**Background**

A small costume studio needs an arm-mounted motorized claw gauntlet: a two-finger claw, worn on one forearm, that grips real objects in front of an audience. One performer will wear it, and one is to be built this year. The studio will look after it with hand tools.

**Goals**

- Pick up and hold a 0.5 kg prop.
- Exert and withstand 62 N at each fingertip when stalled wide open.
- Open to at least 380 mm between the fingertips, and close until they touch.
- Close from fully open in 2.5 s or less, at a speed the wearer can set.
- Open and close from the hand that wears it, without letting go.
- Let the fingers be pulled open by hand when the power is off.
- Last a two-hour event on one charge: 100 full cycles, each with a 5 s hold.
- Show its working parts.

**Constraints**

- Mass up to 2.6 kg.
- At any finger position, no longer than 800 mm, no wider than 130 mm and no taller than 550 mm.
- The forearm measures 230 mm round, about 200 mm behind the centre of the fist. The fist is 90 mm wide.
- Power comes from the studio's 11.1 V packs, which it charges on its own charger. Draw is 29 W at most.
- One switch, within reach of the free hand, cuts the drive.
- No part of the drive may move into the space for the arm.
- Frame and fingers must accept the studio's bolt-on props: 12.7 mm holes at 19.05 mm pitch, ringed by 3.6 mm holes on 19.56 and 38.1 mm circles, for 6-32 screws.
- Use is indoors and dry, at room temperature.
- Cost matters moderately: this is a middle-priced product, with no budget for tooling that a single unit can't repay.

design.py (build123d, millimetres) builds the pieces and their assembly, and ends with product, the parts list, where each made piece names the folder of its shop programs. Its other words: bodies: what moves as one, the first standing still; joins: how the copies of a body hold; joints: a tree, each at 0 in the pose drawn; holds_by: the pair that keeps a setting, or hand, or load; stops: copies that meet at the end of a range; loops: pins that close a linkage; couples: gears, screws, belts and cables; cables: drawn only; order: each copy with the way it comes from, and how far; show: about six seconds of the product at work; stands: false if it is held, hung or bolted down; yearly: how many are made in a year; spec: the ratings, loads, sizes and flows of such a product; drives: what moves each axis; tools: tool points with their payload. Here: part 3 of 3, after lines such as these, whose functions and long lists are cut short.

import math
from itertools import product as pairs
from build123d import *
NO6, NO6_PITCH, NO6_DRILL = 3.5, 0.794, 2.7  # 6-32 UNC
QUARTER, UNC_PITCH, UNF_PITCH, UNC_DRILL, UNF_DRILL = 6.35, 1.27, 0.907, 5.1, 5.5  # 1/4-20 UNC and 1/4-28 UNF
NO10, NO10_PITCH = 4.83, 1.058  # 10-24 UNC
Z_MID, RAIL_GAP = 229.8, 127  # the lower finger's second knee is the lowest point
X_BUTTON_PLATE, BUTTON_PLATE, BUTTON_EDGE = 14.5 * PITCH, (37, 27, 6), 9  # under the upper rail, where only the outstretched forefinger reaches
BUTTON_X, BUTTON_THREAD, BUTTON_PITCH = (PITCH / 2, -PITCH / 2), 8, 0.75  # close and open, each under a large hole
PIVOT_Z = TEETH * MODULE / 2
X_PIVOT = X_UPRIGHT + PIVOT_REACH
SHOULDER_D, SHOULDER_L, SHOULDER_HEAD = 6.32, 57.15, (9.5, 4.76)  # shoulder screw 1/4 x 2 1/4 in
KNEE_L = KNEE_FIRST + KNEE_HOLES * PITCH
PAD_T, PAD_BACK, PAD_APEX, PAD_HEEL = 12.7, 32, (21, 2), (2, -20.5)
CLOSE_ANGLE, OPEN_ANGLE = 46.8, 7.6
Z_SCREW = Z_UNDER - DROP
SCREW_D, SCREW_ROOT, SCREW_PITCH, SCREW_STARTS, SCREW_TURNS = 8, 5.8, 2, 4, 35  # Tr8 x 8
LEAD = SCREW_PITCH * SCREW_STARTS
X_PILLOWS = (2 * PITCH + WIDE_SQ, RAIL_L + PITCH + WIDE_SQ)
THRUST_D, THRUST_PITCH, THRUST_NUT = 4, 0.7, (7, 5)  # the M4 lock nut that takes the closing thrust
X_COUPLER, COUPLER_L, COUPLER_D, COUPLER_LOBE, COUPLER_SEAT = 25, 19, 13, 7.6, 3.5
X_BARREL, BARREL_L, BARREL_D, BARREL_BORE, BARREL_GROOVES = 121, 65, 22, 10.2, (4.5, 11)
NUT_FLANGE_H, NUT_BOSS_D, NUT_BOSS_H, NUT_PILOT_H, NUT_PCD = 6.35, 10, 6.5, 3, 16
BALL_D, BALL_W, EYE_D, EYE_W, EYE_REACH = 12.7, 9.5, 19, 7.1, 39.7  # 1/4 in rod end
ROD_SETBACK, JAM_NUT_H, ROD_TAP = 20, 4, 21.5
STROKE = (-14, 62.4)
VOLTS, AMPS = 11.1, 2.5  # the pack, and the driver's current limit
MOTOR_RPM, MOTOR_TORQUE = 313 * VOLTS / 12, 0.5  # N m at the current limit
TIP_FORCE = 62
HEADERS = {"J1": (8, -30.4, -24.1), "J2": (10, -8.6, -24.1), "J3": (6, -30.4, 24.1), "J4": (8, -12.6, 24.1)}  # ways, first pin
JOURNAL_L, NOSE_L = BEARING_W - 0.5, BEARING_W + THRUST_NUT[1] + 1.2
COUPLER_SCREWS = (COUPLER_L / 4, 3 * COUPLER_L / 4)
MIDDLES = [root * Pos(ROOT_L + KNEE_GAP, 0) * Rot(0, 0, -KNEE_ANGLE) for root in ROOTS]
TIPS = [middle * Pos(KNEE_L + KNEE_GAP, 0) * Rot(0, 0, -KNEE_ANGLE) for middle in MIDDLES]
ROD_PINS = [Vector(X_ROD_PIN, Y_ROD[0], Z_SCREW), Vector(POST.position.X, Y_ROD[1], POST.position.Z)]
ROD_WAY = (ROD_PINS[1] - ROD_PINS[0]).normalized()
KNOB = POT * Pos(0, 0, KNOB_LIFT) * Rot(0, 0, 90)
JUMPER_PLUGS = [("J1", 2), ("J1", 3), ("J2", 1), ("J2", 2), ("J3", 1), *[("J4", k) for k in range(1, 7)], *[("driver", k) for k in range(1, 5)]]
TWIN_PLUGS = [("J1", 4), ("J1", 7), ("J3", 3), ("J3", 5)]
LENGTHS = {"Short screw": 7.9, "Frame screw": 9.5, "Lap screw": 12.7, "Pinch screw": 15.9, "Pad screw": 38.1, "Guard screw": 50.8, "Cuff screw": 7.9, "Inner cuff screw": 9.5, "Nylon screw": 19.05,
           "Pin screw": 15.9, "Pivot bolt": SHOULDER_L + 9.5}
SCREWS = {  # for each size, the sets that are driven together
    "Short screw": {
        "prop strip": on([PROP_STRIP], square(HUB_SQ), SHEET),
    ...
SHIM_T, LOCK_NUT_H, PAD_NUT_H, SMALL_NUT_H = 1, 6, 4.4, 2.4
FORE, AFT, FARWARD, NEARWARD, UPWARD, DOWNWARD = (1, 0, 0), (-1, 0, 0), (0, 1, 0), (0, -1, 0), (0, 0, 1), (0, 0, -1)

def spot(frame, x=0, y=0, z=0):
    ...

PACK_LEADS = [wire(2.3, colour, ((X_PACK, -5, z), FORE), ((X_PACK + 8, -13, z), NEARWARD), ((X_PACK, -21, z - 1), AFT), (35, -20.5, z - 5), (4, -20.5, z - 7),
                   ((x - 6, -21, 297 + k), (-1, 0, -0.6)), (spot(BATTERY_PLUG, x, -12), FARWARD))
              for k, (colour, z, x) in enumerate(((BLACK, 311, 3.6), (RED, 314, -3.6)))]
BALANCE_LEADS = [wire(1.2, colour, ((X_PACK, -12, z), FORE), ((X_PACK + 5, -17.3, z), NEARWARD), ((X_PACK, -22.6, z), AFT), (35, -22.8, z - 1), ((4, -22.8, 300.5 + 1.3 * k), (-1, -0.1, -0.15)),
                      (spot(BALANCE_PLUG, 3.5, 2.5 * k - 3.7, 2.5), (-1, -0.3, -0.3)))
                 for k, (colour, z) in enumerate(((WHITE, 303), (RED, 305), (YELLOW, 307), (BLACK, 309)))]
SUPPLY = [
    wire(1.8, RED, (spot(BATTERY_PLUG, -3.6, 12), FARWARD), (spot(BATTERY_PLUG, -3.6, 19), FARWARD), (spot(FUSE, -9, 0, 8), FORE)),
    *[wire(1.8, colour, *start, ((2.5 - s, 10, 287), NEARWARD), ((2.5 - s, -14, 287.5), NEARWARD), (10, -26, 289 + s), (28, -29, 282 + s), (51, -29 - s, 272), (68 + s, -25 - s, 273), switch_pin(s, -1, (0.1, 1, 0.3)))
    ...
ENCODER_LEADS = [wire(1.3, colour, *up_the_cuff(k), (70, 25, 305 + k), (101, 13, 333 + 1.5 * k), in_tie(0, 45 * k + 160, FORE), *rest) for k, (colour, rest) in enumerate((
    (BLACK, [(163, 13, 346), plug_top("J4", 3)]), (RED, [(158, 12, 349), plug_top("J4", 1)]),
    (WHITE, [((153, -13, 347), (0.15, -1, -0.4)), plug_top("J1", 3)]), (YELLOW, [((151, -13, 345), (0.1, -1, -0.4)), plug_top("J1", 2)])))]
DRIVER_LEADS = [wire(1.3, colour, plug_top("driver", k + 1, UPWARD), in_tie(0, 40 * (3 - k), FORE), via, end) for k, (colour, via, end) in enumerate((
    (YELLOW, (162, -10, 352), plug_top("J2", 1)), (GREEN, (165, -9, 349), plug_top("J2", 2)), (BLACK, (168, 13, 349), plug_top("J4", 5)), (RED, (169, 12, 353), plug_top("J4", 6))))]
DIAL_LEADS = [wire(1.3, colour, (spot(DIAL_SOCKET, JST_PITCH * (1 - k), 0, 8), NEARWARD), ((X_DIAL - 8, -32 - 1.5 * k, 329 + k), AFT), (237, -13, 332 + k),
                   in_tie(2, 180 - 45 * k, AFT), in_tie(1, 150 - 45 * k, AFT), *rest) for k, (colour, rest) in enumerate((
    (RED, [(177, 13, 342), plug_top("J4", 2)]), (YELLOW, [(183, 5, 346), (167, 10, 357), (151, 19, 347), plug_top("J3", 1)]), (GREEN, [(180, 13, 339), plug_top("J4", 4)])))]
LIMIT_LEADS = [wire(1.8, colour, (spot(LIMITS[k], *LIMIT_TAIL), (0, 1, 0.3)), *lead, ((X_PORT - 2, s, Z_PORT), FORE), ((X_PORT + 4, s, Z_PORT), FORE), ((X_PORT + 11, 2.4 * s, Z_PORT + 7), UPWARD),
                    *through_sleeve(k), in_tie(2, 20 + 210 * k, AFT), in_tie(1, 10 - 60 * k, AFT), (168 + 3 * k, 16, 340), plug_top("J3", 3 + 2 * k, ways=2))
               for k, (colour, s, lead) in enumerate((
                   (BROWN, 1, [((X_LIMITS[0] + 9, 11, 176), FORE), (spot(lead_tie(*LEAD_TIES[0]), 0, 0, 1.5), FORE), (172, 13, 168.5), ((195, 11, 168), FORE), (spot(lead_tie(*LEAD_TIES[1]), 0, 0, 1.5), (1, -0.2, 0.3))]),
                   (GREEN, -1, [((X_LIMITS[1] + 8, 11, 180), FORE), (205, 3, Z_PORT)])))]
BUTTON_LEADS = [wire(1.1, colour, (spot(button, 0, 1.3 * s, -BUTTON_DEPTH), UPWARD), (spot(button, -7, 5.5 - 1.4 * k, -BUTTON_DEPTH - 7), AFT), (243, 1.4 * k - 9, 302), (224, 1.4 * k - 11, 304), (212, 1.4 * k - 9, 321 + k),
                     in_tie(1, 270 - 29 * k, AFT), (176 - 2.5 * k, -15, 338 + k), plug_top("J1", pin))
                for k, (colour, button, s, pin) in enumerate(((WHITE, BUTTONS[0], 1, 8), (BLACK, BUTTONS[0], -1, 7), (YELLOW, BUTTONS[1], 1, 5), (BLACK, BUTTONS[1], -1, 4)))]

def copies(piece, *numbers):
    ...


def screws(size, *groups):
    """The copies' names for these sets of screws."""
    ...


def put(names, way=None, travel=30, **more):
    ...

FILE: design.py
def drive_in(size, group):
    return put(screws(size, group), [round(v, 4) for v in SCREWS[size][group][0].z_axis.direction], LENGTHS[size] + 2)


def group(name, *steps):
    return {"group": name, "steps": list(steps)}


def bearing(kind, n=1):
    return [f"{kind} bearing inner-{n}", f"{kind} bearing outer-{n}"]


FINGER_PLATES = [dict(middle=(1, 2), tip=(5, 6), spacers=((1, 2), (3, 4))), dict(middle=(4, 3), tip=(8, 7), spacers=((7, 8), (5, 6)))]  # near, far


def finger_body(k):
    n, a, b = k + 1, 2 * k + 1, 2 * k + 2
    return [*copies("Root plate", a, b), *copies("Knee plate", a, b, a + 4, b + 4), *copies("Pad spacer", *range(4 * k + 1, 4 * k + 5)), *copies("Pad nut", a, b), *copies("Pivot bearing outer", a, b),
            *[f"{piece}-{n}" for piece in ("Root standoff", "Middle standoff", "Tip standoff", "Finger pad", "Gear", "Gear hub", "Nut ring")],
            *screws("Short screw", ("upper gear", "lower gear")[k], f"root {a - 1}", f"root {b - 1}"), *screws("Pad screw", f"pad {k}"),
            *screws("Lap screw", f"hub {k}", f"root lap {a - 1}", f"root lap {b - 1}", f"knee lap {a - 1}", f"knee lap {b - 1}")]


def finger_steps(k):
    """A finger is built on its far plates, each standoff screwed down as it is set, and closed round its pivot block by the near root plate."""
    n, near, far, plates = k + 1, 2 * k + 1, 2 * k + 2, FINGER_PLATES[k]
    return [
        group(f"tip {n}", put(f"Knee plate-{plates['tip'][0]}"), drive_in("Pad screw", f"pad {k}"), put(copies("Pad spacer", *plates["spacers"][0]), FARWARD, 40), put(f"Finger pad-{n}", FARWARD, 40),
              put(copies("Pad spacer", *plates["spacers"][1]), FARWARD), put(f"Knee plate-{plates['tip'][1]}", FARWARD), put(copies("Pad nut", near, far), FARWARD, 10)),
        group(f"finger {n}", put(f"Root plate-{far}"), put(bearing("Pivot", far), NEARWARD, 10), put(f"Root standoff-{n}", NEARWARD), drive_in("Short screw", f"root {far - 1}"),
              put(f"Knee plate-{plates['middle'][1]}", NEARWARD), put(f"Middle standoff-{n}", NEARWARD), drive_in("Lap screw", f"root lap {far - 1}"),
              *[put("Rod post-1", NEARWARD), drive_in("Short screw", "post")] * k,
              put(f"@tip {n}", NEARWARD), put(f"Tip standoff-{n}", MIDDLES[k].y_axis.direction, 40), drive_in("Lap screw", f"knee lap {plates['middle'][1] - 1}"),
              put(f"Knee plate-{plates['middle'][0]}", NEARWARD), drive_in("Lap screw", f"knee lap {plates['middle'][0] - 1}")),
        group(f"near root {n}", put(f"Root plate-{near}"), put(bearing("Pivot", near), FARWARD, 10), put(f"Gear hub-{n}", NEARWARD, 10), put(f"Nut ring-{n}", FARWARD, 10), drive_in("Lap screw", f"hub {k}")),
        put(f"@finger {n}", FARWARD, 80), put(f"@near root {n}", NEARWARD), drive_in("Lap screw", f"root lap {near - 1}"), drive_in("Short screw", f"root {near - 1}"),
        put(f"Pivot collar-{n}", NEARWARD), drive_in("Pivot bolt", f"pivot {k}"), put(f"Pivot shim-{n}", FARWARD, 15), put(f"Pivot nut-{n}", FARWARD, 15),
        put(f"Gear-{n}", NEARWARD), drive_in("Short screw", ("upper gear", "lower gear")[k])]


def made(folder, material="aluminium 6061-T6", finish="aluminium", **more):
    return {"folder": folder, "material": material, "finish": finish, **more}


def bought(name, finish, material, **more):
    return {"bought": name, "finish": finish, "material": material, **more}


def thread(male, d, pitch, start, end):
    return {"male": male, "d": d, "pitch": pitch, "from": list(start), "to": list(end)}


def fastener(name, length, d=NO6, pitch=NO6_PITCH, plain=0, finish="zinc steel", material="steel"):
    return bought(name, finish, material, threads=[thread(True, d, pitch, (0, 0, -plain), (0, 0, -length))])


def nut(name, height, d=NO6, pitch=NO6_PITCH, finish="zinc steel", material="steel"):
    return bought(name, finish, material, threads=[thread(False, d, pitch, (0, 0, 0), (0, 0, height))])


GEARMOTOR = "gear motor 12 V 313 rpm, 27:1 planetary, 32 mm, 0.5 N m at 2.5 A, with two-channel Hall encoder"
PIVOT_BEARING, ROD_END = "flanged ball bearing FR188ZZ, 1/4 x 1/2 in", "rod end 1/4 in, male 1/4-28"
POTENTIOMETER = "potentiometer 10k linear, 9 mm, vertical, 6 mm shaft"
TURN = 360 / LEAD  # degrees of the screw for a millimetre of the carriage
BOARD_SOCKETS = {"Driver board-1": ["Terminal block-1", "Capacitor-1", "Driver socket-1"], "Dial board-1": ["Potentiometer-1", "Dial socket-1"],
                 "Controller board-1": ["Eight-way socket-1", "Ten-way socket-1", "Six-way socket-1", "Eight-way socket-2"]}
SOCKET_COPY = dict(zip(HEADERS, BOARD_SOCKETS["Controller board-1"]), driver="Driver socket-1")

product = {
    "name": "DeathGrip claw gauntlet",
    "yearly": 1,
    "pieces": {
        "Rail": made("rail"), "Upper rail": made("upper_rail"), "Rail extension": made("rail_extension"), "Splice": made("splice"), "Cuff half": made("cuff_half", "aluminium 5052-H32"),
        "Root plate": made("root_plate"), "Knee plate": made("knee_plate"), "Prop strip": made("prop_strip"),
        "Cuff spacer": made("cuff_spacer"), "Nut ring": made("nut_ring"), "Grip": made("grip"), "Grip hub": made("grip_hub"), "Upright": made("upright"), "Pivot block": made("pivot_block"),
        "Pivot spacer": made("pivot_spacer"), "Pivot collar": made("pivot_collar"), "Root standoff": made("root_standoff"), "Middle standoff": made("middle_standoff"),
        "Tip standoff": made("tip_standoff"), "Pad spacer": made("pad_spacer"), "Gear": made("gear", "aluminium 7075-T6", "#b09c74 anodised aluminium"), "Gear hub": made("gear_hub"), "Rod post": made("rod_post"),
        "Motor mount": made("motor_mount"), "Pillow block": made("pillow_block"), "Thrust block": made("thrust_block"), "Nut barrel": made("nut_barrel"), "Front barrel": made("front_barrel"),
        "Carriage clamp": made("carriage_clamp"), "Guide shoe": made("guide_shoe"), "Guide block": made("guide_block"), "Push rod": made("push_rod"),
        "Dial mount": made("dial_mount"), "Knob": made("knob"),
        "Finger pad": made("finger_pad", "PETG", "black plastic"), "Button plate": made("button_plate", "acetal (POM)", "black plastic"),
        "Gear guard": made("gear_guard", "PETG", "#dce6e8 plastic"), "Driver tray": made("driver_tray", "acrylic", "black plastic"), "Battery pad": made("battery_pad", "foam", "black foam"),
        "Driver board": made("driver_board", "FR4", "#1f5c2e plastic"), "Controller board": made("controller_board", "FR4", "#c0281e plastic"), "Dial board": made("dial_board", "FR4", "black plastic"),
        "Gearmotor": bought(GEARMOTOR, "zinc steel", "steel", grams=315), "Motor shaft": bought(GEARMOTOR, "steel", "steel", grams=6),
        "Encoder": bought(GEARMOTOR, "#1d3f9a plastic", "FR4", grams=5), "Encoder cap": bought(GEARMOTOR, "black plastic", "PA6", grams=4),
        "Lead screw": bought("cold-rolled lead screw Tr8x8, four starts, 311 long, both ends turned to 5 mm, one with M4", "stainless steel", "stainless steel 304",
                             threads=[thread(True, SCREW_D, SCREW_PITCH, (0, 0, 0), (0, 0, SCREW_TURNS * LEAD)),
                                      thread(True, THRUST_D, THRUST_PITCH, (0, 0, SCREW_TURNS * LEAD + JOURNAL_L), (0, 0, SCREW_TURNS * LEAD + NOSE_L))]),
        "Lead nut": bought("flanged nut Tr8x8, four starts, run in PTFE grease", "brass", "brass", threads=[thread(False, SCREW_D, SCREW_PITCH, (0, 0, -NUT_PILOT_H), (0, 0, NUT_FLANGE_H + NUT_BOSS_H))]),
        "Coupler": bought("clamping shaft coupler 6 to 5 mm", "aluminium", "aluminium 6061-T6",
                          threads=[thread(False, NO6, NO6_PITCH, (-0.5, -COUPLER_LOBE, z), (-COUPLER_SEAT - 1.5, -COUPLER_LOBE, z)) for z in COUPLER_SCREWS]),
        **{f"{end} bearing {ring}": {"bought": "BEARING 625"} for end in ("Rear", "Front") for ring in ("inner", "outer")},
        "Circlip": bought("internal circlip DIN 472, 16 x 1", "blackened steel", "spring steel", flexible=True),
        "Thrust nut": nut("nylon-insert lock nut M4, DIN 985", THRUST_NUT[1], THRUST_D, THRUST_PITCH), "Magnet": bought("neodymium ring magnet 10 x 3.6 x 3, nickel plated", "chrome", "steel"),
        "Guide rod": bought("linear shaft 8 h8 x 165, hard-anodised aluminium", "#8c8c88 anodised aluminium", "aluminium 6061-T6"),
        "Guide bush": bought("dry-running polymer plain bearing 8 x 10 x 8", "light grey plastic", "acetal (POM)"), "Buffer": bought("polyurethane buffer tube 8 x 12, 90 Shore A", "black rubber", "rubber"),
        "Pivot bearing inner": bought(PIVOT_BEARING, "steel", "steel"), "Pivot bearing outer": bought(PIVOT_BEARING, "steel", "steel"),
        "Pivot shim": bought("shim washer 5 x 8.5 x 1", "steel", "steel"),
        "Rod end": bought(ROD_END, "zinc steel", "steel", threads=[thread(True, QUARTER, UNF_PITCH, (12, 0, 0), (EYE_REACH, 0, 0))]), "Rod end ball": bought(ROD_END, "steel", "steel"),
        "Short screw": fastener("socket cap screw 6-32 x 5/16 in, with locking patch", LENGTHS["Short screw"]), "Frame screw": fastener("socket cap screw 6-32 x 3/8 in, with locking patch", LENGTHS["Frame screw"]),
        "Lap screw": fastener("socket cap screw 6-32 x 1/2 in, with locking patch", LENGTHS["Lap screw"]), "Pinch screw": fastener("socket cap screw 6-32 x 5/8 in, with locking patch", LENGTHS["Pinch screw"]),
        "Pad screw": fastener("socket cap screw 6-32 x 1 1/2 in", LENGTHS["Pad screw"], plain=19),
        "Guard screw": fastener("socket cap screw 6-32 x 2 in", LENGTHS["Guard screw"], plain=31.7),
        "Cuff screw": fastener("button head screw 6-32 x 5/16 in, with locking patch", LENGTHS["Cuff screw"]),
        "Inner cuff screw": fastener("button head screw 6-32 x 3/8 in, with locking patch", LENGTHS["Inner cuff screw"]),
        "Nylon screw": fastener("nylon button head screw 6-32 x 3/4 in", LENGTHS["Nylon screw"], finish="white plastic", material="PA6"),
        "Pin screw": fastener("socket cap screw 1/4-20 x 5/8 in, with locking patch", LENGTHS["Pin screw"], QUARTER, UNC_PITCH),
        "Pivot bolt": fastener("socket shoulder screw 1/4 x 2 1/4 in, thread 10-24", LENGTHS["Pivot bolt"], NO10, NO10_PITCH, plain=SHOULDER_L),
        "Set screw": fastener("set screw 6-32 x 1/4 in", QUARTER),
        "Nut": nut("small pattern nut 6-32", SMALL_NUT_H), "Pad nut": nut("nylon-insert lock nut 6-32", PAD_NUT_H),
        "Pivot nut": nut("nylon-insert lock nut 10-24", LOCK_NUT_H, NO10, NO10_PITCH), "Jam nut": nut("jam nut 1/4-28", JAM_NUT_H, QUARTER, UNF_PITCH),
        "Driver spacer": bought("nylon spacer 6.35 x 9.5", "white plastic", "PA6"), "Nylon spacer": bought("nylon spacer 6.35 x 4", "black plastic", "PA6"),
        "Cuff bumper": bought("push-in rubber bumper for a 1/2 in hole", "black rubber", "rubber"),
        "Battery": bought("lithium polymer battery 3S 11.1 V 1000 mAh 20C, with balance lead", "#f0c814 plastic", "PVC", grams=90),
        "Battery plug": bought("XT60 plug pair 60 A", "#e8a510 plastic", "PA6", grams=7), "Balance plug": bought("JST XH balance plug, 4 ways", "white plastic", "PA6"),

        "Master switch": bought("snap-in rocker switch 15 x 21, two poles, 12 V 10 A, with insulating boot", "black plastic", "PA6", grams=6),
        "Fuse holder": bought("inline fuse holder with 7.5 A low-profile mini blade fuse", "black plastic", "PA6", grams=5),
        "Push button": bought("push button M8 x 0.75, momentary, 12 V 0.5 A", "black plastic", "PA6", grams=2, threads=[thread(True, BUTTON_THREAD, BUTTON_PITCH, (0, 0, 0), (0, 0, -BUTTON_PLATE[2]))]),
        "Open limit switch": bought("reed limit switch 12 V 0.5 A, normally closed, sleeved", "#c8b414 plastic", "PVC"),
        "Shut limit switch": bought("reed limit switch 12 V 0.5 A, normally closed, sleeved, green", "#1c5a24 plastic", "PVC"),
        "Terminal block": bought("screw terminal block, 4 ways, 5 mm, 16 A", "#1558c0 plastic", "PA6", grams=4), "Capacitor": bought("electrolytic capacitor 470 uF 25 V, 8 x 17", "#12389c plastic", "aluminium", grams=2),
        **{name: bought(f"socket strip 2.54 mm, {ways} ways, 3 A", "black plastic", "PA6") for name, ways in (("Driver socket", 4), ("Six-way socket", 6), ("Eight-way socket", 8), ("Ten-way socket", 10))},
        "Jumper plug": bought("crimp plug 2.54 mm, 1 way, 3 A", "black plastic", "PA6"), "Twin plug": bought("crimp plug 2.54 mm, 2 ways, 3 A", "black plastic", "PA6"),
        "Dial socket": bought("JST PH socket, 3 ways", "black plastic", "PA6"), "Dial plug": bought("JST PH plug, 3 ways, keyed", "dark grey plastic", "PA6"),
        "Potentiometer": bought(POTENTIOMETER, "zinc steel", "steel", grams=3), "Potentiometer shaft": bought(POTENTIOMETER, "aluminium", "aluminium", grams=2),
        "Battery strap": bought("thin back-to-back hook-and-loop strap 20 x 160 x 0.8", "black plastic", "PA6", flexible=True), **{f"{held} tie": bought("cable tie 2.5 x 100", "black plastic", "PA6", flexible=True) for held in ("Open switch", "Shut switch", "Cuff", "Lead")},
        "Bundle tie": bought("cable tie 2.5 x 60", "black plastic", "PA6", flexible=True), "Shrink sleeve": bought("heat-shrink sleeve 5 mm", "black plastic", "PVC", flexible=True),
        "Loom sleeve": bought("heat-shrink sleeve 8 mm", "black plastic", "PVC", flexible=True),
        "Cable bush": bought("snap-in grommet for an 8 mm hole", "black rubber", "rubber"), "Rail grommet": bought("snap-in grommet for a 1/2 in hole", "black rubber", "rubber"),
    },
    "bodies": {
        "frame": ["Rail-1"],
        "screw": ["Lead screw-1", "Motor shaft-1", "Coupler-1", "Rear bearing inner-1", "Front bearing inner-1", "Thrust nut-1", *screws("Short screw", "coupler, motor", "coupler, screw")],
        "carriage": ["Nut barrel-1", "Front barrel-1", *copies("Lead nut", 1, 2), "Carriage clamp-1", "Guide shoe-1", *copies("Guide bush", 1, 2), "Magnet-1", "Rod end ball-1", "Pin screw-1",
                     *screws("Frame screw", "rear nut", "front nut"), *screws("Pinch screw", "clamp"), *screws("Short screw", "shoe"), *screws("Cuff screw", "magnet")],
        "push rod": ["Push rod-1", *copies("Rod end", 1, 2), *copies("Jam nut", 1, 2)],
        "upper finger": finger_body(0),
        "lower finger": [*finger_body(1), "Rod post-1", "Rod end ball-2", "Pin screw-2", *screws("Short screw", "post")],
        "knob": ["Knob-1", "Potentiometer shaft-1", "Set screw-1"],
    },
    "joins": [
        *[[f"Pivot spacer-{n}", f"Pivot block-{(n + 1) // 2}", "press"] for n in range(1, 5)],
        *[[f"Pivot bearing outer-{n}", f"Root plate-{n}", "press"] for n in range(1, 5)],
        ["Front bearing outer-1", "Thrust block-1", "press"], ["Circlip-1", "Thrust block-1", "snap"],
        *[[f"{end} bearing inner-1", "Lead screw-1", "press"] for end in ("Rear", "Front")],
        *[[name, "Guide shoe-1", "press"] for name in copies("Guide bush", 1, 2)], ["Buffer-1", "Guide rod-1", "press"],
        *[[hub, "Grip-1", "clamp"] for hub in copies("Grip hub", 1, 2)],
        ["Motor mount-1", "Gearmotor-1", "clamp"], ["Coupler-1", "Motor shaft-1", "clamp"], ["Coupler-1", "Lead screw-1", "clamp"],
        *[["Carriage clamp-1", half, "clamp"] for half in ("Nut barrel-1", "Front barrel-1")],
        ["Battery pad-1", "Upper rail-1", "glue"],  # by double-sided tape
        *[[f"Cuff bumper-{n}", f"Cuff half-{(n + 1) // 2}", "snap"] for n in range(1, 5)],
        ["Master switch-1", "Upper rail-1", "snap"], ["Rail grommet-1", "Upper rail-1", "snap"], ["Cable bush-1", "Grip-1", "snap"],
        *[["Battery strap-1", held, "tie"] for held in ("Battery-1", "Upper rail-1")],
        *[[f"{end} switch tie-1", held, "tie"] for end in ("Open", "Shut") for held in (f"{end} limit switch-1", "Rail-1")],
        ["Cuff tie-1", "Cuff half-2", "tie"], *[[tie, "Rail-1", "tie"] for tie in copies("Lead tie", 1, 2)],
        *[[part, name, "solder"] for name, parts in BOARD_SOCKETS.items() for part in parts],
        # The plugs are held by spring contacts, and pull out by hand
        *[[f"{piece}-{n + 1}", SOCKET_COPY[name], "press"] for piece, pins in (("Jumper plug", JUMPER_PLUGS), ("Twin plug", TWIN_PLUGS)) for n, (name, _) in enumerate(pins)],
        ["Dial plug-1", "Dial socket-1", "press"],
    ],
    "joints": [
        {"name": "screw", "type": "hinge", "on": "frame", "moves": "screw", "at": [X_PILLOWS[0], 0, Z_SCREW], "axis": AFT, "range": [end * TURN for end in STROKE]},
        # The controller ends the stroke: each reed switch opens about 5 mm before its end, and the encoder counts the rest. Open, the shoe meets the buffer; shut, the pads meet.
        {"name": "carriage", "type": "slide", "on": "frame", "moves": "carriage", "at": [X_BARREL, 0, Z_SCREW], "axis": FORE, "range": list(STROKE)},
        # The rod hangs on two balls, which also let it roll a little
        {"name": "push rod", "type": "hinge", "on": "carriage", "moves": "push rod", "at": list(ROD_PINS[0]), "axis": NEARWARD, "range": [-0.6, 10.7]},
        {"name": "lower finger", "type": "hinge", "on": "frame", "moves": "lower finger", "at": [X_PIVOT, 0, Z_MID - PIVOT_Z], "axis": NEARWARD, "range": [-OPEN_ANGLE, CLOSE_ANGLE]},
        {"name": "upper finger", "type": "hinge", "on": "frame", "moves": "upper finger", "at": [X_PIVOT, 0, Z_MID + PIVOT_Z], "axis": NEARWARD, "range": [-CLOSE_ANGLE, OPEN_ANGLE]},
        {"name": "speed knob", "type": "hinge", "on": "frame", "moves": "knob", "at": list(KNOB.position), "axis": FARWARD, "range": [-140, 140], "holds_by": ["Potentiometer-1", "Potentiometer shaft-1"]},
    ],
    "stops": [{"joint": "carriage", "at": STROKE[0], "between": ["Guide shoe-1", "Buffer-1"]}],
    "loops": [{"between": ["push rod", "lower finger"], "at": list(ROD_PINS[1]), "axis": NEARWARD}],
    "couples": [*[{"follows": "carriage", "drive": "screw", "ratio": 1 / TURN, "between": [name, "Lead screw-1"], "starts": SCREW_STARTS} for name in copies("Lead nut", 1, 2)],
                {"follows": "upper finger", "drive": "lower finger", "ratio": -1, "between": ["Gear-1", "Gear-2"]}],
    "drives": [{"joint": "screw", "by": ["Gearmotor-1", "Motor shaft-1"], "rated": MOTOR_TORQUE, "peak": MOTOR_TORQUE, "speed": round(6 * MOTOR_RPM)}],
    "tools": [{"on": "Finger pad-2", "at": spot(TIPS[1], KNEE_L + PAD_APEX[0], PAD_APEX[1]), "payload_kg": 0.5}],
    # Supply rails
    #   11.1 V, 2.6 A at most: pack > XT60 > 7.5 A fuse, right at the plug > two-pole master switch (the stop; it cuts the drive) > driver terminals 1 and 2; 20 AWG.
    #   11.1 V, 0.1 A: 0.5 A resettable fuse on the driver > its socket > controller J4.5 and J4.6 > diode > regulator.
    #   5 V, 60 mA: the controller's regulator > processor, encoder (J4.1, J4.3) and speed dial (J4.2 to its pin 3, J4.4 to its pin 1). Bench jack and USB have a diode each, and reach neither bridge nor pack.
    # Loads and inputs
    #   Gearmotor: four-transistor bridge with dead time, chopped at 2.5 A at most (0.5 N m; its trimmer is set to 210 N of thrust) > terminals 3 and 4 > round the far side of the cuff;
    #   commanded from J2.1 and J2.2, at no more than 11 V on average. Encoder A and B: J1.2 and J1.3. Speed dial's wiper: J3.1.
    #   Close and open buttons, held to run (both together: stop): two wires each along the upper rail to J1.7-8 and J1.4-5.
    #   Open and shut reed switches, worked by the clamp's magnet: two-core leads through the grip to J3.3-4 and J3.5-6. Each blocks one direction only,
    #   and is normally closed, so that a broken lead or a pulled plug blocks it too. After power-up the claw creeps until a switch has zeroed the encoder.
    #   The pack has no protection of its own: the controller reads it on ADC6, lights the red lamp at 10.5 V and stops driving at 9.9 V. It is charged off the gauntlet, on a balance charger.
    #   There is no brake and no fan. Screw and nuts are greased with PTFE grease, and so do not lock themselves: the controller holds a grip on the encoder,
    #   and with the power off the fingers can be pulled open.
    "cables": PACK_LEADS + BALANCE_LEADS + SUPPLY + ENCODER_LEADS + DRIVER_LEADS + DIAL_LEADS + LIMIT_LEADS + BUTTON_LEADS,
    "order": [
        put("Rail-1"), put("Splice-2", UPWARD), put("Rail extension-2", FORE), drive_in("Short screw", "lower splice"),
        put("Motor mount-1", DOWNWARD), drive_in("Short screw", "motor mount"),
        group("near cuff", put("Cuff half-1"), *[put(f"Cuff bumper-{n}", (0, 1, s), 12) for n, s in ((1, -1), (2, 1))], put("Prop strip-1", NEARWARD), drive_in("Short screw", "prop strip"),
              put(copies("Nut", 9, 10, 11, 12), FARWARD, 10)),
        group("cuff", put("Cuff half-2"), *[put(f"Cuff bumper-{n}", (0, -1, s), 12) for n, s in ((3, 1), (4, -1))], put("@near cuff", NEARWARD, 60),
              put("Cuff spacer-2", DOWNWARD), drive_in("Inner cuff screw", "cuff 1"), put("Cuff spacer-1", UPWARD), drive_in("Inner cuff screw", "cuff 0")),
        put("@cuff", UPWARD), drive_in("Cuff screw", "cuff 1"),
        group("shoe", put("Guide shoe-1"), put("Guide bush-1", AFT, 10), put("Guide bush-2", FORE, 10)),
        group("clamp", put("Carriage clamp-1"), put("@shoe", FARWARD), drive_in("Short screw", "shoe"), put("Magnet-1", NEARWARD, 10), drive_in("Cuff screw", "magnet")),
        group("rear nut", put("Nut barrel-1"), put("Lead nut-1", AFT, 10), drive_in("Frame screw", "rear nut")),
        group("front nut", put("Front barrel-1"), put("Lead nut-2", FORE, 10), drive_in("Frame screw", "front nut")),
        group("thrust block", put("Thrust block-1"), put(bearing("Front"), AFT, 10), put("Circlip-1", AFT, 10)),
        # Each nut is run onto the greased screw on its own, and the clamp is pinched only when both stand in it.
        group("drive", put("Lead screw-1"), put("@rear nut", FORE, 280), put("@clamp", FORE, 260), put("@front nut", FORE, 230), drive_in("Pinch screw", "clamp"),
              put("Guide rod-1", FORE, 120), put("Buffer-1", AFT), put(bearing("Rear"), AFT), put("Pillow block-1", AFT), put("Guide block-1", FORE, 10),
              put("@thrust block", FORE, 15), put("Thrust nut-1", FORE, 10), put("Coupler-1", AFT, 15), drive_in("Short screw", "coupler, screw")),
        put("@drive", DOWNWARD, 50), drive_in("Frame screw", "pillows"),
        put(["Gearmotor-1", "Motor shaft-1", "Encoder-1", "Encoder cap-1"], AFT, 50), drive_in("Pinch screw", "motor mount"), drive_in("Short screw", "coupler, motor"),
        group("grip", put("Grip-1"), put("Grip hub-1", UPWARD, 15), put("Grip hub-2", DOWNWARD, 15), drive_in("Pinch screw", "grip hubs"), put("Cable bush-1", AFT, 10)),
        put("@grip", UPWARD), drive_in("Frame screw", "lower grip"), drive_in("Pinch screw", "guide block"),
        *[group(f"block {k + 1}", put(f"Pivot block-{k + 1}"), put(f"Pivot spacer-{2 * k + 1}", NEARWARD, 12), put(f"Pivot spacer-{2 * k + 2}", FARWARD, 12)) for k in (0, 1)],
        group("upright", put("Upright-1"), put("@block 1", UPWARD, 20), put("@block 2", DOWNWARD, 20), drive_in("Frame screw", "upright, near"), drive_in("Frame screw", "upright, far")),
        put("@upright", UPWARD), drive_in("Pinch screw", "lower block"),
        put(["Open limit switch-1", "Shut limit switch-1"], UPWARD), put(["Open switch tie-1", "Shut switch tie-1", *copies("Lead tie", 1, 2)], in_place="tied"),
        group("driver", put("Driver board-1"), put(BOARD_SOCKETS["Driver board-1"], UPWARD, 15)),
        group("controller", put("Controller board-1"), put(BOARD_SOCKETS["Controller board-1"], UPWARD, 15)),
        group("dial", put("Dial board-1"), put(["Potentiometer-1", "Potentiometer shaft-1"], FARWARD, 15), put("Dial socket-1", NEARWARD, 15), put("Knob-1", FARWARD, 15), put("Set screw-1", UPWARD, 12)),
        group("buttons", put("Button plate-1"), put(copies("Push button", 1, 2), DOWNWARD, 15)),
        group("upper rail", put("Upper rail-1"), put("Splice-1", DOWNWARD), put("Rail extension-1", FORE), drive_in("Short screw", "upper splice"),
              put("Master switch-1", UPWARD), put("Rail grommet-1", UPWARD, 10), put("@buttons", DOWNWARD), drive_in("Short screw", "button plate"),
              put("Driver tray-1", UPWARD), put(copies("Driver spacer", 1, 2, 3, 4), UPWARD), put("@driver", UPWARD), drive_in("Nylon screw", "driver"), put(copies("Nut", 1, 2, 3, 4), DOWNWARD),
              put("Dial mount-1", UPWARD), drive_in("Frame screw", "dial mount"), put("@dial", UPWARD), drive_in("Short screw", "dial board")),
        put("@upper rail", UPWARD, 50), drive_in("Cuff screw", "cuff 0"), drive_in("Frame screw", "upper grip"), drive_in("Frame screw", "upper block"),
        drive_in("Lap screw", "controller"), put(copies("Nylon spacer", 1, 2, 3, 4), UPWARD), put("@controller", UPWARD), put(copies("Nut", 5, 6, 7, 8), UPWARD),
        *finger_steps(0), *finger_steps(1),
        put("Gear guard-1", NEARWARD, 40), drive_in("Guard screw", "guard"), put("Pad nut-5", FARWARD, 10),
        group("rod", put("Push rod-1"), *[step for n, s in ((1, -1), (2, 1)) for step in (
            group(f"rod end {n}", put([f"Rod end-{n}", f"Rod end ball-{n}"]), put(f"Jam nut-{n}", ROD_WAY * -s)), put(f"@rod end {n}", ROD_WAY * s))]),
        put("@rod", FARWARD), drive_in("Pin screw", "pin 0"), drive_in("Pin screw", "pin 1"),
        put([*copies("Shrink sleeve", 1, 2), "Loom sleeve-1"], in_place="threaded"),
        *[put(copies("Jumper plug", *range(first, len(JUMPER_PLUGS) + 1, 2)), UPWARD, 10) for first in (1, 2)], put(copies("Twin plug", 1, 3), UPWARD, 10), put(copies("Twin plug", 2, 4), UPWARD, 10), put("Dial plug-1", NEARWARD, 10),
        put([*copies("Bundle tie", 1, 2, 3), "Cuff tie-1"], in_place="tied"),
        put("Battery pad-1", UPWARD), put("Battery-1", UPWARD), put(["Battery plug-1", "Balance plug-1"], AFT), put("Fuse holder-1", FARWARD), put("Battery strap-1", in_place="tied"),
    ],
    "show": [{"move": {"screw": STROKE[0] * TURN}, "seconds": 0.6}, {"move": {"screw": STROKE[1] * TURN}, "seconds": 2.6}, {"move": {"speed knob": 90}, "seconds": 0.6},
             {"move": {"screw": 0}, "seconds": 2.2}, {"move": {"speed knob": 0}, "seconds": 0.4}],
    "stands": False,  # the wearer's fist and forearm carry it
    "spec": {"grams": 2050,
             "volts": VOLTS, "watts": round(VOLTS * (AMPS + 0.1)),
             "work": [{"drive": "screw", "by": "motor", "out": "lower finger", "travel": 45, "newtons": 8000, "rated": 1000 * MOTOR_TORQUE}],
             "loads": [{"on": f"Finger pad-{k + 1}", "newtons": TIP_FORCE, "way": way, "at": spot(TIPS[k], KNEE_L + PAD_APEX[0] - 2, PAD_APEX[1])} for k, way in enumerate((UPWARD, DOWNWARD))]},
}
